**Six-axis collaborative robot arm, 5 kg**

**Who and why**
- Small factories that tend machines, pack and assemble beside their staff.
- They teach the arm by hand, run it themselves and pay for its repairs. A dead joint must not mean weeks without the arm.

**Work**
- Payload 5 kg. Reach 886.5 mm, from the shoulder axis to the last wrist axis.
- Every joint turns at 130°/s or faster, and ±150° or more where table and arm leave room.
- Repeatability 0.1 mm.
- Arm mass 27 kg at most.

**People and faults**
- It stops when it touches someone.
- If power fails, arm and payload stay up. One person can then free a joint by hand.
- A fitter changes a joint within an hour, with hand tools.

**Fits to**
- Table: four M8 on a 150 mm circle, two 6 mm dowels on 156 mm.
- Tools: ISO 9409-1-50-4-M6. An eight-pin M8 socket gives 24 V at 0.8 A, four digital lines and two analogue inputs.
- Our control box: 48 V behind a 16 A fuse, and a CAN bus, in one M23 hybrid cable that lies along the table. Its plug is 28 mm across. Usual consumption 200 W.

**Surroundings**
- Indoors, up to 35 °C, IP54.

**Volume, cost and making**
- 500 a year. Parts and assembly: €7,000 an arm.
- We are a turning and milling shop with an assembly bench; castings, mouldings and boards are bought in.
- We pay for metal dies and moulds only where at least 1,000 alike pieces are needed a year.

# The design

**What the shoulder has to carry**

1. The main static case is the arm stretched level with 5 kg. With estimated link masses, the shoulder (J2) holds 9.81 × (7.1 × 0.887 + 1.5 × 0.784 + 3.6 × 0.6 + 9.5 × 0.204) ≈ 114 N m; I take 115. With the wrist tilted and the load's centre 50 mm beyond the tool face, it is about 117. The elbow (J3) holds about 46. The first wrist joint (J4) holds about 9 with the load's centre at the tool face.

2. The links are 408 and 376 mm, and the wrist adds 102.5, which makes the reach of 886.5. The forearm runs 121.5 mm beside the upper arm, so that it can fold past it.

**Six joints from two modules**

3. Each joint is a complete module with motor, gear, brake, encoders and drive board. The alternative is a wrist driven by belts through the forearm. It is slimmer, but a fault there means opening the whole forearm.

4. One module size for all six would be simplest to stock. But a large module weighs about 4 kg and a small one 1.5. Large ones in the wrist add 2.5 × 9.81 × (0.784 + 0.784 + 0.887) ≈ 60 N m at J2, and 7.5 kg to the arm. That breaks both gear and mass limit. A third size for J3 would save mass, but costs another set of dies and spares. So J1 to J3 share one size, J4 to J6 another.

5. Strain wave gears of 100 to 1 give the ratio in one stage without backlash, with room for wires in the middle.

| | Large | Small |
|---|---|---|
| Motor, continuous | 1.75 N m | 0.42 N m |
| At the joint (× 100 × 0.7) | 122 N m | 29 N m |
| Gear rated / largest average / peak | 87 / 140 / 204 N m | 10 / 14 / 34 N m |
| Joint speed | 150°/s at 2,500 rpm | 180°/s at 3,000 rpm |

J2's 115 N m is over the gear's rated torque but under its largest average, and leaves 89 for acceleration. A bigger gear would make all three large modules heavier, so I keep this one, and the gear's life in that pose stays open. One crossed roller bearing per joint, 60 × 90 × 13 or 35 × 60 × 10, takes thrust and tilt in a single row.

6. The position loop closes on a 17-bit ring on the motor shaft. A second ring on the output tells at switch-on which motor turn the joint is in. Contact is sensed from motor current; torque sensors would be finer, but six of them add cost.

**Staying up without power**

7. A spring-applied friction brake needs a coil that overcomes its whole clamping force. Instead a small solenoid holds a pin out of a six-toothed star on the motor shaft. Holding takes (0.35 × 12)² / 20 = 0.9 W.

8. A pin stops the rotor dead, which would overload the gear. So the star is clamped between friction linings and slips. In the large joints 106 N × 2 faces × 0.35 × 22.2 mm gives 1.65 N m. A shim sets that within a tenth, so the joint holds at least 148 N m against 117. A small joint holds 17.

9. A steel guide beside the star takes the tooth's blow, not the solenoid. With the cap off, a finger on the pin's tab frees the joint while someone holds the arm. At the last axis that can take 117 / 0.887 = 132 N for J2 and 46 / 0.479 = 96 N for J3, too much for one person with a hand on the tab. So an adjustable prop must come with the arm and carry it first, which adds to the cost. It has still to be worked out: it must fit under the level arm, whose elbow is 40 mm above the table, and under the raised one, carry 117 / 0.408 = 287 N at the elbow for J2 or 46 / 0.376 = 122 N at the forearm's end for J3, stay put while the joint turns, and let one person lift or lower the arm.

**Wires through turning joints**

10. Travel is limited, so four wires simply twist inside each hollow shaft; slip rings would add cost and wear. In a large joint, 175° over 0.136 m is about 1,290° a metre. A rubber grip in the board and a tie beyond the joint keep the twist off the terminals. Power runs in AWG14 to J3, then in AWG20 behind a 5 A fuse.

**A joint that comes off in the workshop**

11. Flanges screwed from inside would mean emptying a module to remove it. Here ten hexagon screws stand in the fixed face, and the turning flange has keyholes. It goes over the heads, twists 13° and is located by one radial screw. A thin open-ended spanner tightens the screws through a gap that is 4 or 3 mm wide at their heads.

12. At 3 N m an M4 pulls about 3 / (0.2 × 0.004) = 3,750 N. Ten on a 49 mm radius, with friction 0.15, hold 276 N m against the gear's peak of 204. A rubber band then closes the gap, and an aluminium ring slides over it. The upper arm's collars are screwed from outside with a long ball-ended key.

**Links and housings**

13. The upper arm is 6061 tube, 86 × 76 mm. Stiffness sets it: 5 kg at full reach lowers the tool 0.09 mm through this tube's bending, while 204 N m gives 204,000 / 22,740 = 9 MPa at its turned ends, or about 27 beside the dowel holes, against a fatigue strength near 95. A cast arm would need a pattern and a long core for no gain. The forearm is 76 × 68. Both are bonded, with three dowels at each end that set the angle. If the glue fails, 204 N m of twist shears the upper arm's unhardened pins by 204,000 / (3 × 42.7 × 7.07) = 225 MPa; whether they hold has still to be worked out.

14. A large housing milled from solid starts as a 5 kg block, for a module that weighs 4 kg complete. At 1,500 of each size a year, gravity dies pay. The elbow is needed only 500 times, and is sand cast over a core.

15. The base is turned from a disc 172 mm across, which the bolt circle needs. Its socket leaves level, 18 mm above the table, so the 28 mm plug clears it by 4.

16. In the large modules an aluminium bridge carries the transistors' heat to the rear plate. The board comes to an estimated 81 °C in a 40 °C room; current is lowered from 85. That takes the housing at 70 °C, which can burn a hand that teaches the arm. So the controller keeps it at 48 °C or less, which skin bears for ten minutes. It judges the housing by the board's thermistor and the current, and rests the motor while the brake pin holds, as less current alone would let the arm sink. That costs output: if a steady load warms the housing by those 30 K, a 35 °C room leaves 13 / 30 = 43% of that heat, and J2's motor can carry the stretched arm for less than half the time.

**Making**

- Housings: A356, gravity die cast with draft for three slides, heat treated, then milled at every seat. Elbow: same alloy, sand cast.
- Base, collars, output flanges, adapter and tool end: aluminium, turned and milled, anodised. Output flanges are 7075.
- Shafts and hubs: C45, turned. Brake star, washers and shims: laser cut strip.
- Caps: moulded PC-ABS with drafted sides. Bands and grips: pressed rubber. Gaskets: die-cut foam.
- Bought: gears, frameless motors, bearings, seals, encoders, solenoids, sockets and screws.

**Assembly and service**

1. Bond the stator into the housing. Slide in the rotor on a mandrel, then add wave washer and rear plate.
2. From the front, fit gear, output bearing, retainer, seals, output flange and wire tube.
3. From behind, fit clutch, encoders, brake, heat bridge where used, and board.
4. Bond the tubes and press in their dowels while the glue is wet.
5. Build upward from the base: thread the wires, couple, locate, tighten, close the seam.
6. Connect and tie the wires, close the caps, calibrate.

To change a joint, open the caps at its wires and the seams on both sides. J2 and J3 have a collar in place of one seam.

**Check against the brief**

- Payload and reach: reach is met, 886.5 mm. For 5 kg, J2's motor has 122 N m against 117, too close on estimated masses and efficiency, so that is to be tested. With the load's centre 50 mm beyond the tool face, J2 holds about 117 N m and J4 about 10.4: over their gears' rated 87 and 10, under the average limits of 140 and 14. Turning under such loads costs gear life, which must be worked out. In a 35 °C room the housing's limit of 48 °C lets J2's motor carry the stretched arm for less than half the time. The buyer must be asked if that is enough.
- Speed: met by the ratings, 150 and 180°/s. Near people it is missed: the cap of 0.25 m/s comes first, and J2 then turns the stretched arm at 16°/s, not 130. The arm can't sense people until it touches them, so the buyer must choose between a scanner and that cap at all times.
- Travel: met, ±175°. Folded right in, J3 would bring the wrist against the shoulder; the controller bars such poses. There are no hard stops, so a joint freed by hand can turn on until its wires tear. Each module still needs a stop.
- Repeatability: to be tested.
- Mass: met, 24 kg against 27; the masses above without the 5 kg load, plus J1 and the base, come to 22.
- Supply: 48 V and the M23 cable are met. The 200 W average is an estimate to be tested; the box must plan moves within 16 A.
- Table and tool face: met, with M8 on 150 mm, dowels on 156 and M6 on 50. Tool socket: met, 24 V at 0.8 A with all six lines.
- Stop on contact: to be tested. Motor current also contains gear friction, so light touches are the hard case. At 150°/s J2 alone moves the stretched arm's last axis at 2.62 × 0.887 = 2.3 m/s, and J3 can add 2.62 × 0.479 = 1.3, so near people the controller caps every point of arm and tool at 0.25 m/s. Stretched, J2 then turns at no more than 0.25 / 0.887 = 0.28 rad/s, or 16°/s, which costs cycle time. Measured contact forces must confirm that cap, and decide whether it can rise or has to fall.
- Power failure: holding is met, 148 N m against 117 at J2 and 17 against 10.4 at J4. A moving arm is another matter: at 150°/s downward, 148 − 117 = 31 N m has to stop the stretched arm's 8.5 kg m² and the rotor's 0.00044 × 100² = 4.4, which can take up to 12.9 × 2.62² / (2 × 31) = 1.43 rad, or 82°. The controller must cap that speed, or brake on stored power. How far the arm sinks before a tooth and the clutch catch it is to be tested. So is the blow on the gear, estimated at 203 N m against a peak of 204.
- Freeing by hand: the tab frees each joint, but at J2 and J3 one person can't do it safely until the prop comes with the arm: not met yet. Then to be tested, by one person with the prop.
- One-hour joint change: to be tested.
- 35 °C and IP54: to be tested, as are the life of the twisted wires and how well the controller keeps the housing to 48 °C.
- Cost: not costed; parts, prop and assembly must be summed against €7,000 before release. Two module sizes, current sensing, twisted wires and the sand-cast elbow serve it.
- Volume and tooling: dies and moulds are used only for pieces needed at least 1,000 times a year.

The model that follows has neither the controller's 48 °C and 0.25 m/s limits nor a prop or joint stops yet. The arm must not go to work beside people until it has all of these, and until contact forces and housing heat have been measured under the controller's limits: all of this holds up its release.

design.py (build123d, millimetres) builds the pieces and their assembly, and ends with product, the parts list, where each made piece names the folder of its shop programs. Its other words: bodies: what moves as one, the first standing still; joins: how the copies of a body hold; joints: a tree, each at 0 in the pose drawn; holds_by: the pair that keeps a setting, or hand, or load; stops: copies that meet at the end of a range; couples: gears, screws, belts and cables; springs: their two ends; order: each copy with the way it comes from, and how far; show: about six seconds of the product at work; stands: false if it is held, hung or bolted down; mounted: what a wall, door or bench holds; yearly: how many are made in a year; spec: the ratings, loads, sizes and flows of such a product; drives: what moves each axis; tools: tool points with their payload; unit: two parts of one bought reducer or screw; harnesses: wires and cables with their ends, holds and runs, cut to length. Part 1 of 3:

FILE: design.py
"""Six-axis collaborative arm, 5 kg payload, 886.5 mm reach: three large and three small joint modules, two tubes, base and tool end."""

import functools
import math
from collections import defaultdict
from dataclasses import dataclass, replace

from build123d import *


# ---------------------------------------------------------------- axes and pose
SHOULDER_HEIGHT = 98.5
SHOULDER_OFFSET = 140.5  # J1 to the upper arm's centre line
UPPER_ARM = 408
ELBOW_OFFSET = 121.5  # upper arm to forearm, back toward J1
FOREARM = 376
WRIST_OFFSET = 102.5  # forearm to J5, and J4 to J6
TOOL_OFFSET = 94
TRAVEL = 175  # each way from the arm standing straight up
POSE = (0, -42.5, 73, -1, -91, 0)
RATIO = 100
VOLTS, TOOL_AMPS = 48, 0.8

# ---------------------------------------------------------------- fits and screws
SLIP = 0.04  # off a spigot
COUPLING_PLAY = 0.12  # off the spigots that enter a milled recess
CLOSE = 0.01  # off the pilots that centre gear and code rings
PRESS = 0.01  # on a bearing's journal
GLUE = 0.06  # off a bonded seat
CLAMP_GAP = 0.15  # beside a clamped bearing ring, whose width may be 0.1 under
LEAD_IN = 0.5
BREAK = 0.3
DRAFT = 2
DRILL_POINT = 140
PITCH = {2: 0.4, 2.5: 0.45, 3: 0.5, 4: 0.7, 5: 0.8, 6: 1}
CLEARANCE = {2: 2.4, 2.5: 2.9, 3: 3.4, 4: 4.5, 5: 5.5, 6: 6.6, 8: 9}
COUNTERBORE = {2.5: 5, 3: 6, 4: 8, 5: 10}
SOCKET_HEAD = {2: (3.8, 1.5), 2.5: (4.5, 2), 3: (5.5, 2.5), 4: (7, 3), 5: (8.5, 4), 6: (10, 5)}  # ISO 4762: head, key
HEXAGON_HEAD = {3: (5.5, 2), 4: (7, 2.8)}  # ISO 4017: flats, height
CAPTIVE_WASHER = {3: (7, 0.5), 4: (9, 0.8)}  # ISO 10673: diameter, thickness
SUNK_HEAD, SUNK = 2.24, 0.1  # ISO 10642: the head in diameters; how far it lies under the face


def evenly(count, first=0):
    return tuple(first + 360 * k / count for k in range(count))


def polar(radius, angle, z=0):
    return Vector(radius * math.cos(math.radians(angle)), radius * math.sin(math.radians(angle)), z)


def slope(angle):
    return math.tan(math.radians(angle))


@dataclass(frozen=True)
class Holes:
    """Like holes along z. Their mouths lie at z, on a face that looks up (1) or down (-1)."""
    spots: tuple
    z: float
    up: int
    d: float
    depth: float
    kind: str = "drilled"  # or tapped, reamed
    through: bool = False
    counterbore: tuple = ()  # diameter, depth
    countersink: float = 0

    @property
    def mouths(self):
        return [Pos(p.X, p.Y, self.z) * Rot(0 if self.up > 0 else 180, 0, 0) for p in self.spots]

    @property
    def seats(self):
        """Where the screws' heads bear."""
        return [at * Pos(0, 0, -self.counterbore[1] if self.counterbore else 0) for at in self.mouths]

    @property
    def core(self):
        """Diameter and depth of the hole that is drilled first."""
        if self.kind == "tapped":
            return round(self.d - PITCH[self.d], 2), self.depth + 2 * PITCH[self.d]
        return (self.d - 0.2, self.depth + 1) if self.kind == "reamed" else (self.d, self.depth)


def circle(diameter, angles):
    return tuple(polar(diameter / 2, a) for a in angles)


def clear(spots, z, up, thread, depth, sunk=0):
    return Holes(spots, z, up, CLEARANCE[thread], depth, through=True, counterbore=(COUNTERBORE[thread], sunk) if sunk else ())


def tapped(spots, z, up, thread, depth, through=False):
    return Holes(spots, z, up, thread, depth, "tapped", through)


# ---------------------------------------------------------------- joint modules
# A module's axis is z, its cap is at +z and its output at -z; the branch leaves along +x at z = 0.
COUPLING_ANGLES = (30, 60, 90, 120, 150, 210, 240, 270, 300, 330)  # from the locating screw
KEYHOLE_TWIST = 13
LOCATING_THREAD, LOCATING_LENGTH, LOCATING_DROP = 3, 6, 2.5  # the last from the rim's edge
SPOT_FACE = (6.5, 0.4)  # under the locating screw: diameter, depth
HEEL_LAND, LIP_LAND = 3, 2  # on the two sides of the spanner gap, under the sealing band
HEEL_RIDGE = (0.7, 0.8)  # it ends the heel's land, and makes a groove of it: high, long
RING_RELIEF = 4  # wide, round the land on which the seam ring waits
RIM_SLOPE = 14
GASKET, GASKET_FREE = 1, 1.5  # squeezed, as cut
RIB = 3
FACET_SLOPE = 14
CAP_GROOVE = (6, 2.5, 0.5)  # between the ribs of the large caps: pitch, width, depth
BOARD_THICKNESS = 1.6
BOARD_SCREW = 8  # long
SOLENOID_ANGLE, READER_ANGLE, LEAD_ANGLE = 90, 270, 220  # round the rear plate
STAR_TEETH = 6
BRAKE_OHMS, BRAKE_PULL_IN, BRAKE_HOLD = 20, 0.2, 35  # the coil; it gets its full voltage for so many seconds, and then so many percent
MOTOR_SLOTS, MOTOR_POLES, AIR_GAP, MAGNET_OVERHANG = 18, 16, 0.6, 2
READ_GAP, READER_ARM, CODE_DISC, CODE_SCREW = 0.3, 1.8, 1.2, (2, 3)
CLUTCH_SHEET, LINING, LINING_GLUE = 0.9, 0.5, 0.05  # the first as ground
GUIDE_POCKET, GUIDE_PLAY = 1, 0.1
TAB_REACH, TAB_PLAY = 8, 0.4  # the release tab: above the board, and in its notch
TAB_LOBE = 1.2  # the board reaches so far past the tab of the pulled-in pin, and its notch guides the tab over the whole stroke


@dataclass(frozen=True)
class Wave:
    """A wave spring of nested turns, which pushes with these newtons at its fitted height."""
    height: float
    free: float
    thick: float
    waves: int
    newtons: int


class Module:
    """What follows from a module's sizes: the heights of its stack, from the output face up, and its holes."""

    def __init__(s):
        s.rim = s.offset + s.edge - s.seam  # x of the branch's end
        s.seat = s.rim - s.recess  # x of its ribbed face
        s.face = s.seat - s.offset
        s.disc = s.recess + LIP_LAND
        s.retainer_z = s.edge - HEEL_LAND
        s.roller_z = s.retainer_z + s.retainer
        s.hub_z = s.roller_z + s.pilot
        s.flange_top = s.hub_z - CLAMP_GAP
        s.cup_z = s.roller_z + s.roller[2] + s.hub_collar
        s.spline_z = s.cup_z + s.cup_length
        s.web_z = s.spline_z + s.spline_width
        s.shaft_z = s.web_z - BREAK
        s.front_z = s.web_z + s.lip
        s.web_top = s.front_z + s.front_bearing[2]
        s.stack_z = s.web_top + 1 + s.end_winding
        s.winding_top = s.stack_z + s.stack + s.end_winding
        s.plate_z = s.stack_z + s.stack + MAGNET_OVERHANG + 0.5
        s.plate_top = s.plate_z + s.plate_thickness
        s.floor = s.plate_z + 1.5
        s.brake_z = s.plate_top + 0.5
        s.slip_z = s.brake_z + s.brake_flange
        s.washer_z = s.slip_z + s.shim + s.slip.height
        s.lining_z = s.washer_z + CLUTCH_SHEET
        s.star_z = s.lining_z + LINING + LINING_GLUE
        s.clamp_z = s.star_z + s.sheet + LINING_GLUE + LINING
        s.code_z = s.clamp_z + CLUTCH_SHEET
        s.code_top = s.code_z + s.code_ring
        s.shaft_top = s.code_top - 0.5
        s.disc_z = s.code_top + READER_ARM + 2 * READ_GAP
        s.board_z = s.plate_top + s.spacer
        s.board_top = s.board_z + BOARD_THICKNESS
        s.post_top = s.plate_top + s.post
        s.tube_seat = s.face + s.tube_recess
        s.tube_ends = (s.face + 1.5, s.disc_z + CODE_DISC)
        s.land = s.ring + 0.1
        s.ridge = s.spigot - COUPLING_PLAY + 2 * HEEL_RIDGE[0]
        s.room = s.barrel - 2 * s.wall
        s.winding = (s.stator_bore + 2.6, s.stator - 2 * s.stator_rim)
        s.lead_radius = sum(s.winding) / 4
        s.pin_z = s.star_z + s.sheet / 2
        s.pin_tip = s.star / 2 + 0.5
        s.guide_x = s.pin_tip + s.guide[0] / 2
        s.guide_z = s.plate_top - GUIDE_POCKET
        s.solenoid_x = s.pin_tip + s.guide[0]
        s.spring_x = s.solenoid_x + s.solenoid[0] - 1 - s.spring
        s.tab_x = s.solenoid_x + s.solenoid[0] + s.stroke + 0.2
        s.rod = s.brake_thread + 1
        s.set_screw_z = (s.slip_z + s.clamp_z) / 2
        s.flat = s.rear_bearing[0] / 2 - 0.5
        s.hub_flat = s.brake_spigot / 2 - 0.8
        s.code_hub = s.tube_bearing[0] + 2 * CODE_SCREW[1]
        s.code_screw_z = (s.code_top + s.disc_z) / 2

        s.coupling_taps = tapped(circle(s.coupling_circle, COUPLING_ANGLES), 0, 1, s.thread, s.coupling_screw - s.disc + 1.5)
        s.retainer_holes = clear(circle(s.retainer_circle, evenly(s.retainer_screws, 180 / s.retainer_screws)), s.retainer_z, -1, s.retainer_thread, s.retainer, s.retainer_thread + 0.3)
        s.retainer_taps = tapped(s.retainer_holes.spots, s.roller_z + CLAMP_GAP, -1, s.retainer_thread, 7)
        s.flange_holes = clear(circle(s.flange_circle, evenly(8, 22.5)), s.face, -1, s.hub_thread, s.flange_top - s.face, s.hub_z - s.face + s.hub_grip - s.flange_screw)
        s.flange_taps = tapped(s.flange_holes.spots, s.hub_z, -1, s.hub_thread, s.hub_grip + 1.6 * PITCH[s.hub_thread])
        s.flange_dowel = Holes(circle(s.flange_circle, (180,)), s.flange_top, 1, s.dowel[0], s.dowel[1] / 2 + 0.5, "reamed")
        s.hub_dowel = replace(s.flange_dowel, z=s.hub_z, up=-1, depth=s.dowel[1] / 2)
        s.cup_holes = clear(circle(s.cup_circle, evenly(s.cup_screws)), s.cup_z + s.boss[2] + s.sheet, 1, s.cup_thread, s.boss[2] + s.sheet)
        s.cup_taps = tapped(s.cup_holes.spots, s.cup_z, 1, s.cup_thread, s.hub_grip + 1.6 * PITCH[s.cup_thread])
        s.spline_holes = clear(circle(s.spline_circle, evenly(s.spline_screws)), s.spline_z, -1, s.thread, s.spline_width)
        s.spline_taps = tapped(s.spline_holes.spots, s.web_z, -1, s.thread, s.web_top - s.web_z, True)
        s.cam_holes = clear(circle(s.cam_circle, evenly(4, 45)), s.spline_z, -1, s.cam_thread, s.shaft_z - s.spline_z)
        s.cam_taps = tapped(s.cam_holes.spots, s.shaft_z, -1, s.cam_thread, 2.2 * s.cam_thread)
        s.tube_holes = clear(circle(s.tube_circle, evenly(4)), s.tube_seat - s.tube_flange[1], -1, s.brake_thread, s.tube_flange[1])
        s.tube_taps = tapped(s.tube_holes.spots, s.tube_seat, -1, s.brake_thread, 2.5 * s.brake_thread)
        s.plate_holes = clear(circle(s.plate_circle, (25, 120, 240, 335)), s.plate_top, 1, s.thread, s.plate_thickness, s.thread + 0.5)
        s.plate_taps = tapped(s.plate_holes.spots, s.plate_z, 1, s.thread, 2 * s.thread + 0.5)
        s.post_taps = tapped(circle(s.post_circle, s.post_angles), s.plate_top, 1, 3, s.plate_thickness, True)
        s.spacer_taps = tapped(circle(s.spacer_circle, s.spacer_angles), s.plate_top, 1, s.spacer_thread, s.plate_thickness, True)
        s.clamp_holes = clear(circle(s.brake_circle, evenly(3, 60)), s.code_z, 1, s.brake_thread, CLUTCH_SHEET)
        s.code_holes = replace(s.clamp_holes, z=s.code_top, depth=s.code_ring, countersink=SUNK_HEAD * s.brake_thread + 2 * SUNK)
        s.clamp_taps = tapped(s.clamp_holes.spots, s.clamp_z, 1, s.brake_thread, s.clamp_z - s.brake_z, True)
        ears = lambda x, y: clear((Vector(x, y, 0), Vector(x, -y, 0)), s.plate_top + 1.5, 1, s.brake_thread, 1.5)
        under = lambda holes, angle: tapped(tuple(p.rotate(Axis.Z, angle) for p in holes.spots), s.plate_top, 1, s.brake_thread, s.plate_thickness, True)
        s.solenoid_holes = ears(s.plate_circle / 2 - 1, s.solenoid[1] / 2 + s.brake_thread + 0.5)
        s.solenoid_taps = under(s.solenoid_holes, SOLENOID_ANGLE)
        guide_y = (s.guide[1] - s.guide[0]) / 2
        s.guide_holes = clear((Vector(s.guide_x, guide_y, 0), Vector(s.guide_x, -guide_y, 0)), s.guide_z + s.guide[2], 1, s.brake_thread, s.guide[2])
        s.guide_taps = replace(under(s.guide_holes, SOLENOID_ANGLE), z=s.guide_z, depth=s.plate_thickness - GUIDE_POCKET)
        s.reader_holes = ears(s.plate_circle / 2 - 1, s.reader[1] / 2 + s.brake_thread + 0.5)
        s.reader_taps = under(s.reader_holes, READER_ANGLE)


class Large(Module):
    name = "Large"
    barrel, neck, blend, wall = 118, 115, 4, 3.5
    offset, edge, seam, ring = SHOULDER_OFFSET, -60, 9, 4.2
    rim_z = 49.5  # the slanted rim, on the axis
    arch_top, arch_radius = -31, 80  # the arched step round the barrel
    top, crown, cap_round, cap_wall, bead = 81.5, (106, 2.5), 3, 2.5, (1.8, 5)
    facet, facet_angles, grooves = 41, (0, 180), 13
    post_circle, post_angles, post = 99, evenly(4, 45), 32
    spigot, recess, coupling_circle, thread, coupling_screw, keyhole = 110, 6, 98, 4, 16, 9.5
    pocket_rings, pocket_depth, wire_pocket, channel = ((20, 36), (39, 52)), 30, (34, 47.5), (22, 44)
    retainer, retainer_circle, retainer_screws, retainer_thread, retainer_screw = 7, 99, 12, 3, 10
    roller_shoulder, backing = 82, 2
    roller, roller_circle, output_seal, tube_seal = (60, 90, 13), 74.2, (70, 78, 5), (16, 22, 3)
    pilot, hub_collar, hub_thread, hub_grip, flange_circle, flange_screw, dowel = 3, 3, 5, 8, 48, 20, (5, 12)
    spline, spline_width, spline_circle, spline_screws, pitch_circle = 85, 10, 75, 12, 63.5
    cup_length, boss, cup_circle, cup_screws, cup_thread, cup_screw, spline_screw = 22, (20, 40, 6), 30, 8, 6, 16, 18
    cam_circle, cam_thread, cam_screw = 31, 4, 16
    lip, front_bearing, rear_bearing, tube_bearing, shaft_bore = 1.5, (40, 52, 7), (25, 37, 7), (15, 21, 4), 17
    preload, slip, shim = Wave(1, 1.9, 0.7, 5, 180), Wave(2, 5.6, 0.84, 3, 106), 0.5
    stator, stack, stator_bore, stator_rim, end_winding, rotor_bore = 85, 23, 63, 2.2, 5.5, 51
    plate, plate_thickness, plate_circle = 107, 10, 95
    brake, brake_flange, brake_spigot, brake_circle, brake_thread, set_screw, star, sheet = 48, 1.2, 40.5, 33, 3, (4, 6), 55, 2
    solenoid, pin, stroke, spring, reader, code_ring = (14, 14, 13), 5, 3.5, 3.5, (10, 12), 2.5
    spring_push = (0.14, 0.5)  # newtons on the brake pin: dropped, pulled in
    guide, guide_screw, tab = (7, 20, 11.5), 16, (1.5, 8)
    tube, tube_flange, tube_circle, tube_recess, bush = (13, 16), (34, 2.5), 26.5, 8, (12, 19, 4.5)
    board, spacer, spacer_thread, spacer_circle, spacer_angles = 106, 20, 3, 95, (57, 147, 213, 303)
    rated, lasting, peak, speed = 87, 140, 204, 150  # the gear's N m: at 2000 rpm, at most on average, at start and stop
    motor_amps, motor_wire = 12, "AWG16 PTFE"
    fuse, bus_wire, bundle = 16, "AWG14 PTFE flex", 4.8  # the 48 V line that feeds modules of this size


class Small(Module):
    name = "Small"
    barrel, neck, blend, wall = 78, 76, 4, 3
    offset, edge, seam, ring = WRIST_OFFSET, -44.5, 8, 4.4
    rim_z = 32.5
    arch_top, arch_radius = -25, 56
    top, crown, cap_round, cap_wall, bead = 59, (68, 1.5), 2, 2, (1.4, 4)
    facet, facet_angles, grooves = 25, (90, 270), 0
    post_circle, post_angles, post = 61, evenly(3, 60), 25
    spigot, recess, coupling_circle, thread, coupling_screw, keyhole = 72, 5, 63, 3, 12, 7.3
    pocket_rings, pocket_depth, wire_pocket, channel = ((14, 24), (27, 34)), 18, (22, 29.5), (16, 28)
    retainer, retainer_circle, retainer_screws, retainer_thread, retainer_screw = 4.5, 65.4, 8, 2.5, 8
    roller_shoulder, backing = 51.5, 0
    roller, roller_circle, output_seal, tube_seal = (35, 60, 10), 46.8, (40, 50, 4), (9, 13, 3)
    pilot, hub_collar, hub_thread, hub_grip, flange_circle, flange_screw, dowel = 2, 1.5, 3, 5.5, 28.6, 16, (3, 8)
    spline, spline_width, spline_circle, spline_screws, pitch_circle = 50, 6, 44, 8, 35.6
    cup_length, boss, cup_circle, cup_screws, cup_thread, cup_screw, spline_screw = 18.5, (11, 23, 3), 17, 6, 4, 10, 12
    cam_circle, cam_thread, cam_screw = 19, 2.5, 10
    lip, front_bearing, rear_bearing, tube_bearing, shaft_bore = 2, (25, 32, 4), (15, 24, 5), (8, 12, 3.5), 10
    preload, slip, shim = Wave(0.8, 1.4, 0.5, 4, 60), Wave(1.3, 3.8, 0.4, 3, 21), 0.3
    stator, stack, stator_bore, stator_rim, end_winding, rotor_bore = 50, 14, 35, 1.6, 4, 26
    plate, plate_thickness, plate_circle = 68, 7, 59
    brake, brake_flange, brake_spigot, brake_circle, brake_thread, set_screw, star, sheet = 28, 1, 23.8, 20, 2, (2.5, 4), 33, 1.5
    solenoid, pin, stroke, spring, reader, code_ring = (10, 10, 10), 3, 2.5, 2.5, (8, 10), 2
    spring_push = (0.07, 0.25)
    guide, guide_screw, tab = (4, 13, 9), 12, (1.2, 6)
    tube, tube_flange, tube_circle, tube_recess, bush = (6.5, 9), (20.5, 2), 15.6, 7, (6.2, 11.4, 4)
    board, spacer, spacer_thread, spacer_circle, spacer_angles = 69, 16, 2.5, 60, (42, 198, 318)
    rated, lasting, peak, speed = 10, 14, 34, 180
    motor_amps, motor_wire = 4.4, "AWG20 PTFE"
    fuse, bus_wire, bundle = 5, "AWG20 PTFE flex", 2.7


LARGE, SMALL = Large(), Small()

# ---------------------------------------------------------------- the large modules' heat bridge
HEAT_PAD, HEAT_PAD_FREE = 1.2, 1.5  # squeezed, as cut
HEAT_PLATE, HEAT_PLATE_AT = (58, 10, 2.6), (-5, 23)
HEAT_LEG, HEAT_LEG_AT, HEAT_STEP = 10, (19, 31), 1.2  # the step clears the board's chip capacitors
HEAT_SCREW, HEAT_SCREW_GRIP = 16, 5.4  # its tip stays within the rear plate, above the windings
HEAT_TOP = LARGE.board_z - HEAT_PAD
HEAT_LEG_HEIGHT = HEAT_TOP - HEAT_STEP - LARGE.plate_top
HEAT_HOLES = clear(tuple(Vector(side * HEAT_LEG_AT[0], HEAT_LEG_AT[1] + 0.5) for side in (-1, 1)), HEAT_TOP - HEAT_STEP, 1, 3, HEAT_LEG_HEIGHT, HEAT_LEG_HEIGHT - HEAT_SCREW + HEAT_SCREW_GRIP)
HEAT_TAPS = tapped(HEAT_HOLES.spots, LARGE.plate_top, 1, 3, LARGE.plate_thickness, True)

# ---------------------------------------------------------------- base
BASE_DIAMETER, BASE_THICKNESS, BASE_ROUND = 172, 18, 2
BASE_SEAT = SHOULDER_HEIGHT + LARGE.face
BASE_TOP = BASE_SEAT + LARGE.disc  # of the socket's boss, which the coupling's spanner passes over
BASE_TIERS = ((131, 38, BASE_SEAT, 3), (LARGE.neck, 30, BASE_TOP, 1.5))  # step and neck, which run out into the boss: diameter, width there, height, round
BASE_BLEND, BASE_RELIEF = 12, 122  # between boss and tiers; round the sealing band
BASE_POCKET, BASE_LEDGE, BASE_WELL, BASE_FLOOR = 86, 16, 66, 2.5
EARTH_ANGLE, EARTH_LUG = 60, 0.8
EARTH_TAP = tapped(circle((BASE_POCKET + BASE_WELL) / 2, (EARTH_ANGLE,)), BASE_LEDGE, 1, 3, 8.5)
BASE_BOLTS = clear(circle(150, evenly(4, 45)), BASE_THICKNESS, 1, 8, BASE_THICKNESS)  # four M8 into the table
BASE_DOWELS = Holes(circle(156, (120, 300)), BASE_THICKNESS, 1, 6, BASE_THICKNESS, "reamed", True)
# M23 hybrid flange socket: M23 x 1 for the plug's nut, a flange of 25 with four holes on 19.8, and a spigot of 20. The plug, 28 across, clears the table by 4.
BASE_SOCKET, BASE_SOCKET_PITCH, BASE_SOCKET_THREAD, BASE_SOCKET_NOSE = 23, 1, 10, 18
BASE_SOCKET_FLANGE, BASE_SOCKET_SQUARE, BASE_SOCKET_SPIGOT, BASE_SOCKET_LENGTH, BASE_SOCKET_RING = (25, 2.5), 19.8, 20, 10, 17.5
BASE_SOCKET_AT = Plane((-82, 0, 18), x_dir=(0, 1, 0), z_dir=(-1, 0, 0))
BASE_SOCKET_TAPS = tapped(circle(math.sqrt(2) * BASE_SOCKET_SQUARE, evenly(4, 45)), 0, 1, 2.5, 6.5)
BASE_SOCKET_HOLES = clear(BASE_SOCKET_TAPS.spots, BASE_SOCKET_FLANGE[1], 1, BASE_SOCKET_TAPS.d, BASE_SOCKET_FLANGE[1])
BASE_SOCKET_ROOM = 24  # deep
BASE_PASSAGE = Holes((Vector(0, 3),), -BASE_SOCKET_ROOM, 1, 12, 26, through=True)  # for the wires, under the coupling's face
BASE_FACE = Pos(0, 0, BASE_SEAT)

# ---------------------------------------------------------------- upper arm
UPPER_TUBE, UPPER_BORE, UPPER_SEAT = 86, 76, 85.5  # bore and seats
COLLAR_LENGTH, COLLAR_BAND, COLLAR_END, COLLAR_ROUND = 31, 17, 90, 14  # from the branch's ribbed face
COLLAR_LIP = 1
# Three dowels cross each bonded end of a link. They fit one way only, set the next axis parallel, and hold the link without the glue
LINK_PIN, LINK_PIN_ANGLES, LINK_PIN_SUNK = 3, (75, 180, 285), 0.1
UPPER_PIN, UPPER_PIN_Z = 16, 4.5  # long; from the branch's face, whose rim keeps them in
COLLAR_SCREW = 20
COLLAR_HOLES = clear(LARGE.coupling_taps.spots, COLLAR_LENGTH, 1, LARGE.thread, COLLAR_LENGTH, COLLAR_LENGTH - COLLAR_SCREW + 2 * LARGE.thread)
UPPER_LENGTH = UPPER_ARM - 2 * (LARGE.seat + COLLAR_LIP)

# ---------------------------------------------------------------- elbow and forearm: x along the forearm, z along J3
FORE_TUBE, FORE_BORE, FORE_SEAT, FORE_SPIGOT = SMALL.neck, 68, 69, 24  # bore and spigots
FORE_PIN, FORE_PIN_Z = 8, 12  # long; from the tube's end; filled and painted over
ELBOW_SEAT = ELBOW_OFFSET + LARGE.face
ELBOW_END, ELBOW_FULLNESS = 65, 2.25  # 2 would make its back an ellipse
ELBOW_WALL, ELBOW_FLANGE, ELBOW_MOUTH, SPIGOT_BORE = 6, 14, 82, 58
ELBOW_FACE = Pos(0, 0, ELBOW_SEAT)
FORE_START = ELBOW_END + SMALL.seam
FORE_LENGTH = FOREARM - SMALL.rim - SMALL.seam - FORE_START
FORE_TUBE_AT = Plane((FORE_START, 0, 0), x_dir=(0, 0, -1), z_dir=(1, 0, 0)).location
ADAPTER_NECK, ADAPTER_BORE, ADAPTER_MOUTH = 54, 44, 60
TIE_MOUNT = (10, 3)  # square, high
RING_GAP, RING_WALL, RING_INSET, RING_BREAK, ELBOW_RING = 0.4, 1.2, 0.5, 0.2, 8
BAND_SQUEEZE, BAND_LIP, BAND_GROOVE, LIP_LEAN = 0.3, 0.9, 0.55, 0.5
LIP_GAP, SKIRT_GAP = 0.4, 0.7  # from the band to the rim that turns beside it
BAND_BEAD = (1.4, 0.4)  # it snaps into the seam ring's groove: wide, high

# ---------------------------------------------------------------- tool end: z = 0 on J6's output face
TOOL_FACE = -TOOL_OFFSET - SMALL.face
TOOL_RING, TOOL_RING_BORE, TOOL_PILOT = 6, 42, 1.5
TOOL_TIE_ANGLE, TOOL_TIE_RELIEF = 170, (53, 1.5)  # a cable tie goes through the ring and round the wires
TOOL_TIE_HOLE = Holes(circle(49, (TOOL_TIE_ANGLE,)), -TOOL_TIE_RELIEF[1], 1, 3, TOOL_RING + TOOL_PILOT - TOOL_TIE_RELIEF[1], through=True)
TOOL_SPIGOT, TOOL_RECESS, TOOL_STEP = 63, 31.5, 6  # ISO 9409-1-50-4-M6
TOOL_TAPS = tapped(circle(50, evenly(4, 45)), TOOL_FACE, -1, 6, 8)  # ISO 9409-1-50-4-M6
TOOL_DOWEL = Holes(circle(50, (180,)), TOOL_FACE, -1, 6, 7, "reamed")  # ISO 9409-1-50-4-M6
TOOL_POCKET, TOOL_RELIEF, TOOL_BOARD, TOOL_BOARD_Z = 54, (39, 2.5), 52, -23
TOOL_RING_HOLES = Holes(circle(SMALL.coupling_circle, evenly(12, 15)), 0, 1, CLEARANCE[2.5], TOOL_RING, through=True, countersink=5.8)
TOOL_RING_TAPS = tapped(TOOL_RING_HOLES.spots, -TOOL_RING, 1, 2.5, 5.5)
TOOL_INSULATOR = 0.5
TOOL_LEDGE = TOOL_BOARD_Z - TOOL_INSULATOR
TOOL_BOARD_TAPS = tapped(circle(45, (90, 205, 335)), TOOL_LEDGE, 1, 2, 4.5)
TOOL_SOCKET, TOOL_SOCKET_PITCH, TOOL_SOCKET_LENGTH, TOOL_SOCKET_FLANGE = 8, 1, 7, 10
TOOL_SOCKET_AT = Plane((0.5 - SMALL.neck / 2, 0, -16), x_dir=(0, 1, 0), z_dir=(-1, 0, 0))


# ---------------------------------------------------------------- sockets on the boards
@dataclass(frozen=True)
class Socket:
    """A connector on a board: the middle of its row of pins, and the way that its mouth faces."""
    ref: str
    kind: str
    at: tuple
    facing: float
    nets: tuple
    under: bool = False


POWER, CAN, PHASES, COIL = ("+48V", "RETURN"), ("CAN_H", "CAN_L"), ("U", "V", "W"), ("+12V", "BRAKE")
FUSED, TOOL_POWER, THERMISTOR = ("+48V_FUSED", POWER[1]), (POWER[0], "GND"), ("MOTOR_HEAT", "GND", None)
ENCODER = ("+3V3", "GND", "CLOCK", "DATA", "SELECT_1", "SELECT_2")
TOOL_LINES = ("GND", "+24V", "IO0", "IO1", "IO2", "IO3", "AI0", "AI1")


def drive_sockets(terminal, motor_plug, *places):
    """Motor, thermistor and brake plug in underneath on the side where the housing's rim is lower than the rear plate; all else plugs in on top."""
    uses = (("tube power", terminal, 90, POWER), ("branch power", terminal, -90, POWER), ("tube bus", "GH 2", 0, CAN), ("branch bus", "GH 2", 90, CAN),
            ("motor", motor_plug, -90, PHASES, True), ("brake", "GH 2", 40, COIL, True), ("encoder", "GH 6", 180, ENCODER),
            ("wrist power", "Micro-Fit 2", 0, FUSED), ("thermistor", "GH 3", 180, THERMISTOR, True))
    return {use: Socket(f"J{k + 1}", kind, at, *rest) for k, ((use, kind, *rest), at) in enumerate(zip(uses, places))}


SOCKETS = {LARGE: drive_sockets("terminal 5", "MR30", (-16, -25), (31, 20), (-32, -4), (32, -20), (-33.5, 14), (-27.5, 38), (-5, -44.5), (-35, -14), (-14, -37.3)),
           SMALL: drive_sockets("terminal 3.5", "Micro-Fit 3", (-11, -17), (20.5, 13), (-23, -3), (21, -14), (-21, 10), (-22.5, 20), (0, -27.4))}
LEAD_NOTCH = (245, 6, 6)  # in the board's edge, for the encoder's leads: angle, width, depth
GRIP_HOLE = (9, 7, 1)  # for the wire grip in the board's middle: long, wide, corners
GRIP_TIGHT, GRIP_HEAD, GRIP_BARB, GRIP_RIM = 0.15, 1.5, 0.8, 1.2  # key, head and barb, beyond the hole's edge; height of head and barb
GRIP_NECK, GRIP_SLIT, GRIP_SQUEEZE = (7, 4), 0.6, 0.6  # the last off the wires' diameter
GRIP_TIE, GRIP_TIE_HEAD = (2.5, 1), (3.6, 5, 4.7)  # strap: wide, thick
TOOL_SOCKETS = {"power": Socket("J1", "Micro-Fit 2", (17.5, 0), 180, TOOL_POWER), "bus": Socket("J2", "GH 2", (0, -18), 90, CAN), "tool": Socket("J3", "GH 8", (-10, -2.5), 180, TOOL_LINES)}


# ================================================================ features that many pieces share
def section(*corners):
    """Half the section of a round piece. A corner is (diameter, z), (diameter, z, chamfer) or (diameter, z, -radius)."""
    with BuildSketch(Plane.XZ) as half:
        with BuildLine():
            Polyline(*[(c[0] / 2, c[1]) for c in corners], close=True)
        make_face()
        for d, z, size in (c for c in corners if len(c) == 3):
            corner = half.vertices().sort_by_distance((d / 2, z, 0))[0]
            chamfer(corner, size) if size > 0 else fillet(corner, -size)
    return half.sketch


def ring_section(bore, outside, z, height, edge=0):
    edges = (edge,) if edge else ()
    return section((bore, z, *edges), (outside, z, *edges), (outside, z + height, *edges), (bore, z + height, *edges))


def drill(*patterns, on=Location()):
    """Cuts patterns of holes into the piece that is being built."""
    for holes in patterns:
        core, reach = holes.core
        if holes.counterbore:
            mouth = [(holes.counterbore[0], 0), (holes.counterbore[0], -holes.counterbore[1]), (holes.d, -holes.counterbore[1])]
        elif holes.countersink:
            mouth = [(holes.countersink, 0), (holes.d, (holes.d - holes.countersink) / 2)]
        else:
            mouth = [(holes.d, 0)]
        if holes.through:
            end = [(0, -holes.depth)]
        else:
            end = [(core, -holes.depth), (core, -reach)] * (core < holes.d) + [(0, -reach - core / 2 / slope(DRILL_POINT / 2))]
        hole = Solid.revolve(section((0, 0), *mouth, (holes.d, -holes.depth), *end).face(), 360, Axis.Z)
        add([hole.moved(on * at) for at in holes.mouths], mode=Mode.SUBTRACT)


def radial(radius, z):
    """A frame on the outside of a round piece, whose z points outward along +x."""
    return Plane((radius, 0, z), x_dir=(0, 1, 0), z_dir=(1, 0, 0)).location


CENTRE = (Vector(0, 0, 0),)
BELOW, ABOVE = (Align.CENTER, Align.CENTER, Align.MAX), (Align.CENTER, Align.CENTER, Align.MIN)
LOCATING_TAP = tapped(CENTRE, 0, 1, LOCATING_THREAD, LOCATING_LENGTH - 0.5)


def locating_hole(s, spot_face=SPOT_FACE):
    """Through the rim of a coupling's recess."""
    return Holes(CENTRE, 0, 1, LOCATING_THREAD + 0.1, (s.neck - s.spigot) / 2 + LEAD_IN, through=True, counterbore=spot_face)


ELBOW_LOCATING_HOLE = locating_hole(LARGE, ())  # for a sunk set screw, over which the wide seam ring slides


def link_pins(outside, z):
    return [Rot(0, 0, angle) * radial(outside / 2, z) for angle in LINK_PIN_ANGLES]


def pin_holes(bore, outside, *heights, reamed=False, on=Location()):
    """(hole, frame) for the dowels of a link's ends: reamed in the fitting, 0.1 wider in the tube."""
    hole = Holes(CENTRE, 0, 1, LINK_PIN + (0 if reamed else 0.1), (outside - bore) / 2 + LEAD_IN, "reamed" if reamed else "drilled", True)
    return [(hole, on * at) for z in heights for at in link_pins(outside, z)]


def cross_drill(holes):
    for hole, at in holes:
        drill(hole, on=at)


def at_rim(s):
    return radial(s.neck / 2, s.recess - LOCATING_DROP)


def at_spigot(s):
    return radial(s.spigot / 2, s.recess - LOCATING_DROP)


def recess_section(s):
    return section((0, 0), (s.spigot, 0), (s.spigot, s.recess - BREAK), (s.spigot + 2 * BREAK, s.recess), (0, s.recess))


def coupling_face(s, on, locating):
    """The fixed side of a coupling: recess, ten threads and the locating screw's hole."""
    add(Solid.revolve(recess_section(s).face(), 360, Axis.Z).moved(on * Rot(0, 0, 15)), mode=Mode.SUBTRACT)
    drill(s.coupling_taps, on=on)
    drill(locating, on=on * at_rim(s))


def keyhole_eyes(s, z):
    return Holes(circle(s.coupling_circle, [a + KEYHOLE_TWIST for a in COUPLING_ANGLES]), z, -1, s.keyhole, s.disc, through=True)


def keyholes(s, z):
    """The turning side of a coupling: heads and washers pass the eyes, and a twist brings the shanks into the slots."""
    with BuildSketch(Plane.XY.offset(z)) as slots:
        for angle in COUPLING_ANGLES:
            with BuildLine(mode=Mode.PRIVATE):
                arc = CenterArc((0, 0), s.coupling_circle / 2, angle, KEYHOLE_TWIST)
            SlotArc(arc, CLEARANCE[s.thread])
    extrude(slots.sketch, s.disc, dir=(0, 0, 1), mode=Mode.SUBTRACT)
    drill(keyhole_eyes(s, z))
    drill(LOCATING_TAP, on=Pos(0, 0, z) * at_spigot(s))


# ================================================================ housing, cap and gasket
def branch_face(s):
    return Plane((s.seat, 0, 0), x_dir=(0, 0, 1), z_dir=(1, 0, 0)).location


def rim_plane(s, lift=0):
    return Plane(Pos(0, 0, s.rim_z) * Rot(0, -RIM_SLOPE, 0)).offset(lift)


@functools.cache
def housing_skin(s, stock=0):
    """The T: barrel and branch with their blend, the arched step down to the neck, and the slanted rim."""
    low = s.edge - stock
    with BuildPart() as step:
        with BuildSketch(Plane.XZ):
            with Locations((0, s.arch_top - s.arch_radius)):
                Circle(s.arch_radius - s.barrel / 2 * slope(DRAFT))
        extrude(amount=s.barrel, both=True, taper=-DRAFT)  # drafted along the die's side slides
        Cylinder(s.neck / 2, 4 * s.barrel, rotation=(0, 0, 180), mode=Mode.SUBTRACT)
    with BuildPart() as skin:
        Cylinder(s.barrel / 2, 2 * s.barrel, rotation=(0, 0, 180))
        Cylinder(s.neck / 2, s.rim + stock, rotation=(0, 90, 0), align=ABOVE)
        fillet([e for e in skin.edges() if e.geom_type not in (GeomType.CIRCLE, GeomType.LINE)], s.blend)
        split(bisect_by=Plane.XY.offset(low))
        split(bisect_by=rim_plane(s, stock), keep=Keep.BOTTOM)
        add(step.part, mode=Mode.SUBTRACT)
    return skin.part


def front_bores(s):
    """From the output end inward, (diameter, z of its floor): retainer, output bearing, grease room, circular spline, lip."""
    return [(s.spigot, s.retainer_taps.z), (s.roller[1], s.roller_z + s.roller[2] + s.backing), (s.spline + 0.4, s.spline_z + 2), (s.spline, s.web_z), (s.front_bearing[1] - 3, s.front_z)]


def rear_bores(s):
    """From the cap end inward: rear plate, stator, end windings, front bearing (H7: it slides in by hand, and the wave washer holds it on the lip)."""
    return [(s.plate, s.plate_z), (s.stator + GLUE, s.stack_z), (s.winding[1] + 1.4, s.web_top), (s.front_bearing[1], s.front_z)]


def housing_bore_section(s):
    corners = [(0, s.edge)]
    for bores, z, way, led_in in ((front_bores(s), s.edge, 1, (0, 1)), (rear_bores(s), s.floor, -1, (0, 1, 3))):
        side = []
        for k, (d, floor) in enumerate(bores):
            side += [(d + 2 * BREAK, z), (d, z + way * BREAK), (d, floor)] if k in led_in else [(d, z), (d, floor)]
            z = floor
        corners += side[::way]
    return section(*corners, (0, s.floor))


def cap_room_section(s):
    """Cast, behind the rear plate's seat."""
    height = s.top - s.floor
    return section((0, s.floor), (s.room - 1, s.floor, -1), (s.room - 1 + 2 * height * slope(1.5), s.top), (0, s.top))


@functools.cache
def branch_pockets(s, stock=0):
    """Cast into the branch: two rings of pockets between ribs, and the wire pocket with its channel to the room under the cap."""
    face = Plane(branch_face(s))
    with BuildSketch(face) as pockets:
        for (inner, outer), first in zip(s.pocket_rings, (15, 0)):
            with BuildSketch():
                Circle(outer)
                Circle(inner, mode=Mode.SUBTRACT)
                with PolarLocations(0, 6, first, 180):
                    Rectangle(s.neck, RIB, mode=Mode.SUBTRACT)
        with Locations(*s.coupling_taps.spots):
            Circle(s.thread + 0.3, mode=Mode.SUBTRACT)
    beside_channel = lambda f: f.center().Z > 0 and abs(f.center().Y) < 0.85 * s.channel[0]
    with BuildSketch(face) as channel:
        Circle(s.wire_pocket[0] / 2)
        RectangleRounded(s.channel[1], s.channel[0], 3, align=(Align.MIN, Align.CENTER))
    mouths = [f for f in pockets.sketch.faces() if not beside_channel(f)]
    with BuildPart() as hollows:
        for mouth in mouths:
            extrude(mouth, s.pocket_depth, dir=(-1, 0, 0), taper=DRAFT)
        Cylinder(s.barrel / 2 - 0.5, s.barrel, rotation=(0, 0, 180), mode=Mode.SUBTRACT)
        extrude(channel.sketch, s.seat - s.wire_pocket[1], dir=(-1, 0, 0), taper=DRAFT)
        if stock:
            for mouth in [*mouths, channel.sketch.face()]:
                extrude(mouth, stock, dir=(1, 0, 0), taper=-DRAFT)
    return hollows.part


def housing(s):
    with BuildPart() as part:
        add(housing_skin(s))
        revolve(housing_bore_section(s), Axis.Z, mode=Mode.SUBTRACT)
        revolve(cap_room_section(s), Axis.Z, mode=Mode.SUBTRACT)
        revolve(Rot(0, 0, 180) * ring_section(s.neck, s.neck + 2 * RING_RELIEF, s.edge, s.land), Axis.Z, mode=Mode.SUBTRACT)  # the seam ring waits on this milled land
        coupling_face(s, branch_face(s), locating_hole(s))
        add(branch_pockets(s), mode=Mode.SUBTRACT)
        drill(s.retainer_taps, s.spline_taps, s.plate_taps)
    return part.part


def cap_notches(s, grow):
    """The recesses of the cap's screws, open toward the edge."""
    with BuildSketch() as notches:
        with PolarLocations(s.post_circle / 2 + 10, len(s.post_angles), s.post_angles[0]):
            SlotCenterToCenter(20, 7.5 + 2 * grow)
    return notches.sketch


CAP_FLOOR = 3  # under the heads of the cap's screws


@functools.cache
def cap_form(s, wall=0):
    """The cap's outside, or with a wall the room inside it: drafted side, rounded shoulder, raised crown, two facets and the screws' notches."""
    low = s.rim_z - s.barrel * slope(RIM_SLOPE)
    side = lambda z: s.barrel - 2 * wall - 2 * (z - s.rim_z) * slope(1.5)
    shoulder, top = s.top - s.crown[1] - wall, s.top - wall
    with BuildPart() as form:
        revolve(section((0, low), (side(low), low), (side(shoulder), shoulder, -max(s.cap_round - wall, 1)),
                        (s.crown[0] + s.crown[1] - wall, shoulder), (s.crown[0] - s.crown[1] - wall, top), (0, top)), Axis.Z)
        for angle in s.facet_angles:
            split(bisect_by=Plane(Rot(0, 0, angle) * Pos(s.facet, 0, top) * Rot(0, FACET_SLOPE, 0)), keep=Keep.BOTTOM)
        extrude(Pos(0, 0, s.post_top + (0 if wall else CAP_FLOOR)) * cap_notches(s, 0.8 * wall), 10, taper=-DRAFT, mode=Mode.SUBTRACT)
    return form.part


def cap_grooves(s):
    """They run across the crown, square to the branch; the outer two of each side stop short of the screws."""
    pitch, width, _ = CAP_GROOVE
    with BuildSketch(Plane.XY.offset(s.top)) as grooves:
        for k in range(s.grooves):
            x, margin = pitch * (k - s.grooves // 2), 3 if 2 <= k < s.grooves - 2 else 9
            with Locations((x, 0)):
                SlotOverall(2 * math.sqrt((s.crown[0] / 2 - margin) ** 2 - x ** 2), width, rotation=90)
    return grooves.sketch


@functools.cache
def cap_solid(s):
    """The cap before it is hollowed, with its ribs and the bead along its slanted rim."""
    proud, height = s.bead
    with BuildPart() as solid:
        for lift, out in ((0, proud), (0.55 * height, proud - 0.15), (0.85 * height, 0.55 * proud), (1.3 * height, -1)):
            with BuildSketch(Plane(Pos(0, 0, lift) * rim_plane(s, GASKET).location)):
                Ellipse((s.barrel / 2 + out) / math.cos(math.radians(RIM_SLOPE)), s.barrel / 2 + out)
        loft(ruled=True)
        add(cap_form(s).split(rim_plane(s, GASKET)))
        if s.grooves:
            extrude(cap_grooves(s), -CAP_GROOVE[2], mode=Mode.SUBTRACT)
    return solid.part


def cap_holes(s):
    return clear(s.post_taps.spots, s.post_top + CAP_FLOOR, 1, 3, CAP_FLOOR)


def cap(s):
    with BuildPart() as part:
        add(cap_solid(s))
        add(cap_form(s, s.cap_wall), mode=Mode.SUBTRACT)
        drill(cap_holes(s))
    return part.part


def gasket_ellipses(s):
    return [(d / 2 / math.cos(math.radians(RIM_SLOPE)), d / 2) for d in (s.barrel, s.room + 0.6)]


def cap_gasket(s):
    outer, inner = gasket_ellipses(s)
    with BuildPart() as part:
        with BuildSketch():
            Ellipse(*outer)
            Ellipse(*inner, mode=Mode.SUBTRACT)
        extrude(amount=GASKET_FREE)
    return part.part


# ================================================================ the output side of a module
TUBE_HUB = 5  # the wire tube flange's pilot


def output_flange_section(s):
    spigot, journal, recess = s.spigot - COUPLING_PLAY, s.roller[0] - SLIP, s.tube_flange[0] + 0.4
    return section((recess, s.face, BREAK), (spigot, s.face, BREAK), (spigot, s.face + s.disc, BREAK), (s.output_seal[0], s.face + s.disc), (s.output_seal[0], s.roller_z, BREAK),
                   (journal, s.roller_z), (journal, s.flange_top, BREAK), (s.tube[1] + 0.2, s.flange_top), (s.tube[1] + 0.2, s.tube_seat + TUBE_HUB + 0.5),
                   (s.boss[0], s.tube_seat + TUBE_HUB + 0.5), (s.boss[0], s.tube_seat, BREAK), (recess, s.tube_seat))


def output_flange(s):
    with BuildPart() as part:
        revolve(output_flange_section(s), Axis.Z)
        keyholes(s, s.face)
        drill(s.flange_holes, s.tube_taps, s.flange_dowel)
    return part.part


O_RING, O_RING_ROOM = 1.5, (2.4, 2)  # cord; its recess over the tube's diameter, and deep


def output_hub_section(s):
    journal, collar, pilot, ring = s.roller[0] + PRESS, s.output_seal[0], s.boss[0] - CLOSE, s.tube[1] + O_RING_ROOM[0]
    shoulder, bore = s.cup_z - s.hub_collar, s.tube[1] + 0.2
    return section((ring, s.hub_z, BREAK), (journal, s.hub_z, LEAD_IN), (journal, shoulder), (collar, shoulder), (collar, s.cup_z, BREAK), (pilot, s.cup_z),
                   (pilot, s.cup_z + s.pilot, BREAK), (bore, s.cup_z + s.pilot), (bore, s.hub_z + O_RING_ROOM[1]), (ring, s.hub_z + O_RING_ROOM[1]))


def output_hub(s):
    with BuildPart() as part:
        revolve(output_hub_section(s), Axis.Z)
        drill(s.flange_taps, s.cup_taps, s.hub_dowel)
    return part.part


def bearing_retainer_section(s):
    """Its face falls away inside the bearing's shoulder diameter, so that it presses the split ring only where that is backed."""
    bore, outside, groove = s.output_seal[1], s.spigot - COUPLING_PLAY, s.retainer_z + HEEL_RIDGE[1]
    return section((bore, s.retainer_z, BREAK), (s.ridge, s.retainer_z, BREAK), (s.ridge, groove), (outside, groove), (outside, s.roller_z, BREAK),
                   (s.roller_shoulder, s.roller_z), (bore, s.roller_z - LEAD_IN))


def bearing_retainer(s):
    with BuildPart() as part:
        revolve(bearing_retainer_section(s), Axis.Z)
        drill(s.retainer_holes)
    return part.part


def backing_ring(s):
    """The circular spline must pass the housing's shoulder; this ring, laid in after it, gives the output bearing its full one."""
    with BuildPart() as part:
        revolve(ring_section(s.roller_shoulder, s.roller[1] - 0.2, s.roller_z + s.roller[2], s.backing), Axis.Z)
    return part.part


def flexspline_washer(s):
    with BuildPart() as part:
        revolve(ring_section(s.tube[1] + 0.5, s.boss[1] + 2, s.cup_z + s.boss[2], s.sheet), Axis.Z)
        drill(s.cup_holes)
    return part.part


def tube_flange_section(s):
    bore, pilot, (flange, thick) = s.tube[1] + 0.1, s.boss[0] - SLIP, s.tube_flange
    return section((bore, s.tube_seat - thick, BREAK), (flange, s.tube_seat - thick, BREAK), (flange, s.tube_seat, BREAK), (pilot, s.tube_seat),
                   (pilot, s.tube_seat + TUBE_HUB, BREAK), (bore, s.tube_seat + TUBE_HUB))


def tube_flange(s):
    with BuildPart() as part:
        revolve(tube_flange_section(s), Axis.Z)
        drill(s.tube_holes)
    return part.part


SEAL_RAMP = 2  # long; it opens O-ring and lip seal as the tube goes in


def tube_journal_z(s):
    return s.shaft_top - s.tube_bearing[2] - 1


def wire_tube_section(s, stock=(0, 0)):
    """stock: left for grinding, on the diameters of body and journal."""
    (low, high), bore, z = s.tube_ends, s.tube[0], tube_journal_z(s)
    body, journal = s.tube[1] + stock[0], s.tube_bearing[0] - CLOSE + stock[1]
    return section((bore, low, BREAK), (body, low, BREAK + stock[0] / 2), (body, z - SEAL_RAMP), (journal, z), (journal, high, BREAK + stock[1] / 2), (bore, high, BREAK))


def wire_tube(s):
    with BuildPart() as part:
        revolve(wire_tube_section(s), Axis.Z)
    return part.part


BUSH_LIP, BUSH_PLAY = 1, 0.18


def wire_bush_section(s):
    """Bonded over the tube's front end, which lies at z = 0. It is widest there, where the mould parts, and narrows toward the screws' heads."""
    bore, outside, length = s.bush
    seat = s.tube[1] + BUSH_PLAY
    return section((seat, BUSH_LIP - length, BREAK), (outside - 0.2, BUSH_LIP - length), (outside, 0), (outside - 0.1, BUSH_LIP, -0.6), (bore, BUSH_LIP, -0.6), (bore, 0), (seat, 0))


def wire_bush(s):
    with BuildPart() as part:
        revolve(wire_bush_section(s), Axis.Z)
    return part.part


def sealing_band_section(s):
    """Its heel lies in the groove between housing and ridge, where the seam ring squeezes it by a sixth. Only the greased lip rubs on the output flange, 1.3 behind the chamfer."""
    bore, outside, ridge, (bead, proud) = s.spigot - 2 * BAND_SQUEEZE, s.neck + RING_GAP + 2 * BAND_SQUEEZE, s.ridge - BAND_SQUEEZE, BAND_BEAD
    heel, root, tip, skirt = HEEL_LAND - HEEL_RIDGE[1], s.seam / 2, s.seam - LIP_GAP, s.seam - SKIRT_GAP
    lip, edge = s.spigot + BREAK, s.spigot - 2 * LIP_LEAN
    groove = lip + 2 * (BAND_LIP + BAND_GROOVE)
    return section((bore, 0), (outside, 0, -LEAD_IN), (outside, HEEL_LAND - bead / 2), (outside + 2 * proud, HEEL_LAND - 0.15), (outside + 2 * proud, HEEL_LAND + 0.15), (outside, HEEL_LAND + bead / 2),
                   (outside, skirt, -LEAD_IN), (groove, skirt), (groove, root, -0.25), (lip + 2 * BAND_LIP, root, -0.25),
                   (edge + 2 * BAND_LIP, tip), (edge, tip), (lip, root), (ridge, HEEL_LAND), (ridge, heel), (bore, heel))


def sealing_band(s):
    with BuildPart() as part:
        revolve(sealing_band_section(s), Axis.Z)
    return part.part


def seam_ring_section(s, width=0):
    bore, width = s.neck + RING_GAP, width or s.ring
    return section((bore, 0, LEAD_IN), (bore + 2 * RING_WALL, 0, RING_BREAK), (bore + 2 * RING_WALL, width, RING_BREAK), (bore, width))


def seam_ring_groove(s, width=0):
    """For the band's bead: diameter, from and to z. The wide ring goes on from the other side."""
    middle = HEEL_LAND - RING_INSET if width else RING_INSET + s.ring - HEEL_LAND
    return s.neck + RING_GAP + 2 * BAND_BEAD[1], middle - BAND_BEAD[0] / 2, middle + BAND_BEAD[0] / 2


def seam_ring(s, width=0):
    groove, low, high = seam_ring_groove(s, width)
    with BuildPart() as part:
        revolve(seam_ring_section(s, width), Axis.Z)
        revolve(ring_section(s.neck, groove, low, high - low), Axis.Z, mode=Mode.SUBTRACT)
    return part.part

# ================================================================ the motor side of a module
def motor_shaft_section(s):
    pilot, front, rear, rotor = s.tube_seal[1] - CLOSE, s.front_bearing[0] + PRESS, s.rear_bearing[0] + PRESS, s.rotor_bore - GLUE
    low, high, magnets = s.shaft_z - s.pilot - 0.5, s.shaft_top, s.stack_z - MAGNET_OVERHANG
    collar, stop, seat, floor = s.rotor_bore + 2.5, s.plate_z - 0.5, s.tube_bearing[1] - PRESS, s.shaft_top - s.tube_bearing[2]
    return section((s.shaft_bore, low), (pilot, low, BREAK), (pilot, s.shaft_z), (front, s.shaft_z, LEAD_IN), (front, s.web_top), (front + 2, s.web_top), (front + 2, s.web_top + 1),
                   (collar, s.web_top + 1, BREAK), (collar, magnets), (rotor, magnets), (rotor, stop, LEAD_IN), (rear + 2.5, stop), (rear + 2.5, s.plate_z),
                   (rear, s.plate_z), (rear, high, BREAK), (seat, high, BREAK), (seat, floor), (seat - 1.2, floor), (s.shaft_bore, floor - 1))


def motor_shaft(s):
    with BuildPart() as part:
        revolve(motor_shaft_section(s), Axis.Z)
        drill(s.cam_taps)
        with Locations((s.flat, 0, s.brake_z)):  # for the brake hub's set screw
            Box(2, s.brake, s.brake, align=(Align.MIN, Align.CENTER, Align.MIN), mode=Mode.SUBTRACT)
    return part.part


def rear_plate_section(s):
    seat, outside, floor = s.rear_bearing[1], s.plate - SLIP, s.plate_z + s.rear_bearing[2] + s.preload.height
    return section((seat, s.plate_z, LEAD_IN), (outside, s.plate_z, BREAK), (outside, s.plate_top, LEAD_IN), (seat - 4.5, s.plate_top), (seat - 4.5, floor), (seat, floor))


def winding_groove(s):
    """In the rear plate's underside: inner and outer diameter, depth."""
    return s.winding[0] - 1.8, s.winding[1] + 1.8, s.winding_top + 1 - s.plate_z


def lead_hole(s):
    return Holes((polar(s.lead_radius, LEAD_ANGLE),), s.plate_top, 1, 2 * s.thread, s.plate_thickness, through=True)


def wire_notch(s):
    """Where the four wires climb past the rear plate and the board: its inner x, width and corner radius."""
    return s.wire_pocket[1] - 2, s.channel[0] - 2, 3.5


def wire_notch_sketch(s):
    x, width, corner = wire_notch(s)
    with BuildSketch() as notch:
        with Locations((x, 0)):
            RectangleRounded(20, width, corner, align=(Align.MIN, Align.CENTER))
    return notch.sketch


def guide_outline(s, play=0):
    with BuildSketch(Plane.XY.offset(s.guide_z)) as outline:
        with Locations((s.guide_x, 0)):
            SlotOverall(s.guide[1] + play, s.guide[0] + play, rotation=90)
    return outline.sketch


def rear_plate(s):
    inner, outer, depth = winding_groove(s)
    with BuildPart() as part:
        revolve(rear_plate_section(s), Axis.Z)
        revolve(ring_section(inner, outer, s.plate_z, depth), Axis.Z, mode=Mode.SUBTRACT)
        extrude(wire_notch_sketch(s), s.plate_top, mode=Mode.SUBTRACT)
        extrude(Rot(0, 0, SOLENOID_ANGLE) * guide_outline(s, GUIDE_PLAY), GUIDE_POCKET, mode=Mode.SUBTRACT)
        drill(s.plate_holes, s.post_taps, s.spacer_taps, s.guide_taps, s.solenoid_taps, s.reader_taps, lead_hole(s))
        if s is LARGE:
            drill(HEAT_TAPS)
    return part.part


def brake_hub_section(s):
    bore, nose = s.rear_bearing[0] + SLIP, s.rear_bearing[0] + 2.8
    low, seat = s.plate_z + s.rear_bearing[2], s.brake_z + s.brake_flange
    return section((bore, low, BREAK), (nose, low), (nose, s.brake_z), (s.brake, s.brake_z, BREAK), (s.brake, seat), (s.brake_spigot, seat), (s.brake_spigot, s.clamp_z, BREAK), (bore, s.clamp_z))


def set_screw_tap(s):
    return tapped(CENTRE, 0, 1, s.set_screw[0], (s.brake_spigot - s.rear_bearing[0]) / 2 + LEAD_IN, True)


def brake_hub(s):
    with BuildPart() as part:
        revolve(brake_hub_section(s), Axis.Z)
        with Locations((s.hub_flat, 0, s.slip_z + LEAD_IN)):  # drives the pressure washer
            Box(2, s.brake, s.brake, align=(Align.MIN, Align.CENTER, Align.MIN), mode=Mode.SUBTRACT)
        drill(s.clamp_taps)
        drill(set_screw_tap(s), on=radial(s.brake_spigot / 2, s.set_screw_z))
    return part.part


def brake_star(s):
    """The slip spring clamps its two dry linings (friction 0.35) between the ground faces of pressure washer and clamp ring. It is set to slip at 1.65 N m
    (small: 0.19) within a tenth. So a large joint holds 148 N m at least, without the gear's drag, and a stop puts 203 at most on the gear; a small one 17 and 30."""
    with BuildPart() as part:
        with BuildSketch(Plane.XY.offset(s.star_z)):
            with PolarLocations(0, STAR_TEETH // 2, 0, 180):
                Rectangle(s.star + 2, s.pin + 1)
            Circle(s.star / 2, mode=Mode.INTERSECT)
            Circle(s.brake / 2)
            Circle(s.brake_spigot / 2 + 0.12, mode=Mode.SUBTRACT)
        extrude(amount=s.sheet)
    return part.part


def brake_lining(s):
    with BuildPart() as part:
        revolve(ring_section(s.brake_spigot + 0.4, s.brake, 0, LINING), Axis.Z)
    return part.part


def slip_shim(s):
    """Under the slip spring. It is picked in steps of 0.1, up to twice this thickness, while a torque meter turns the run-in clutch: a step is 3% (small: 4%), as is 0.1 of wear."""
    with BuildPart() as part:
        revolve(ring_section(s.brake_spigot + 0.4, s.brake, s.slip_z, s.shim), Axis.Z)
    return part.part


def pressure_washer(s):
    with BuildPart() as part:
        with BuildSketch(Plane.XY.offset(s.washer_z)):
            Circle(s.brake / 2)
            Circle(s.brake_spigot / 2 + 0.1, mode=Mode.SUBTRACT)
            with Locations((s.hub_flat + 0.1, 0)):
                Rectangle(1, s.brake / 3, align=(Align.MIN, Align.CENTER))
        extrude(amount=CLUTCH_SHEET)
    return part.part


def guide_bore(s):
    return Holes(CENTRE, 0, 1, s.pin, s.guide[0], "reamed", True), radial(s.solenoid_x, s.pin_z)


def pin_guide(s):
    """Let into the rear plate just outside the star's teeth, it takes their blow; the solenoid only pulls."""
    with BuildPart() as part:
        extrude(guide_outline(s), s.guide[2])
        drill(s.guide_holes)
        cross_drill([guide_bore(s)])
    return part.part


def tab_tap(s):
    return tapped(CENTRE, s.tab[0], 1, s.brake_thread, s.tab[0], True)


def tab_blank(s):
    (thick, width), height = s.tab, s.board_top + TAB_REACH - s.pin_z
    with BuildPart() as part:
        with BuildSketch():
            with Locations((0, -width / 2)):
                RectangleRounded(width, height + width / 2, 2, align=(Align.CENTER, Align.MIN))
        extrude(amount=thick)
    return part.part


def release_tab(s):
    """On the brake pin's tail. With the cap off and the arm held up, a finger draws it outward and so frees the joint without power."""
    with BuildPart() as part:
        add(tab_blank(s))
        drill(tab_tap(s))
    return part.part


def brake_clamp_ring(s):
    with BuildPart() as part:
        revolve(ring_section(s.rear_bearing[0] + 0.2, s.brake, s.clamp_z, CLUTCH_SHEET), Axis.Z)
        drill(s.clamp_holes)
    return part.part


def bare_board(outline, sockets):
    with BuildPart() as part:
        extrude(outline, BOARD_THICKNESS)
        pegs = [Vector(socket.at) + polar(4.32, socket.facing) for socket in sockets.values() if socket.kind.startswith("Micro-Fit")]  # Micro-Fit 3.0 header
        if pegs:
            drill(Holes(pegs, BOARD_THICKNESS, 1, 3, BOARD_THICKNESS, through=True))
    return part.part


def drive_board_outline(s):
    with BuildSketch() as outline:
        Circle(s.board / 2)
        with PolarLocations(s.tab_x + s.tab[0] + TAB_LOBE - s.board / 4, 1, SOLENOID_ANGLE):
            Circle(s.board / 4)
        RectangleRounded(*GRIP_HOLE, mode=Mode.SUBTRACT)
        add(wire_notch_sketch(s), mode=Mode.SUBTRACT)
        for angle, width, x in ((SOLENOID_ANGLE, s.tab[1] + 2 * TAB_PLAY, s.tab_x - s.stroke - 1), (*LEAD_NOTCH[:2], s.board / 2 - LEAD_NOTCH[2])):
            with PolarLocations(x, 1, angle):
                RectangleRounded(10, width, 1, align=(Align.MIN, Align.CENTER), mode=Mode.SUBTRACT)
        with PolarLocations(s.post_circle / 2 + 5, len(s.post_angles), s.post_angles[0]):  # the cap's posts pass the edge
            SlotCenterToCenter(10, 7.5, mode=Mode.SUBTRACT)
        with Locations(*s.spacer_taps.spots):
            Circle(s.spacer_thread / 2 + 0.1, mode=Mode.SUBTRACT)
    return outline.sketch


def drive_board(s):
    return bare_board(drive_board_outline(s), SOCKETS[s])


def grip_outline(z, more):
    long, wide, corner = GRIP_HOLE
    with BuildSketch(Plane.XY.offset(z)) as outline:
        RectangleRounded(long + 2 * more, wide + 2 * more, corner + more)
    return outline.sketch
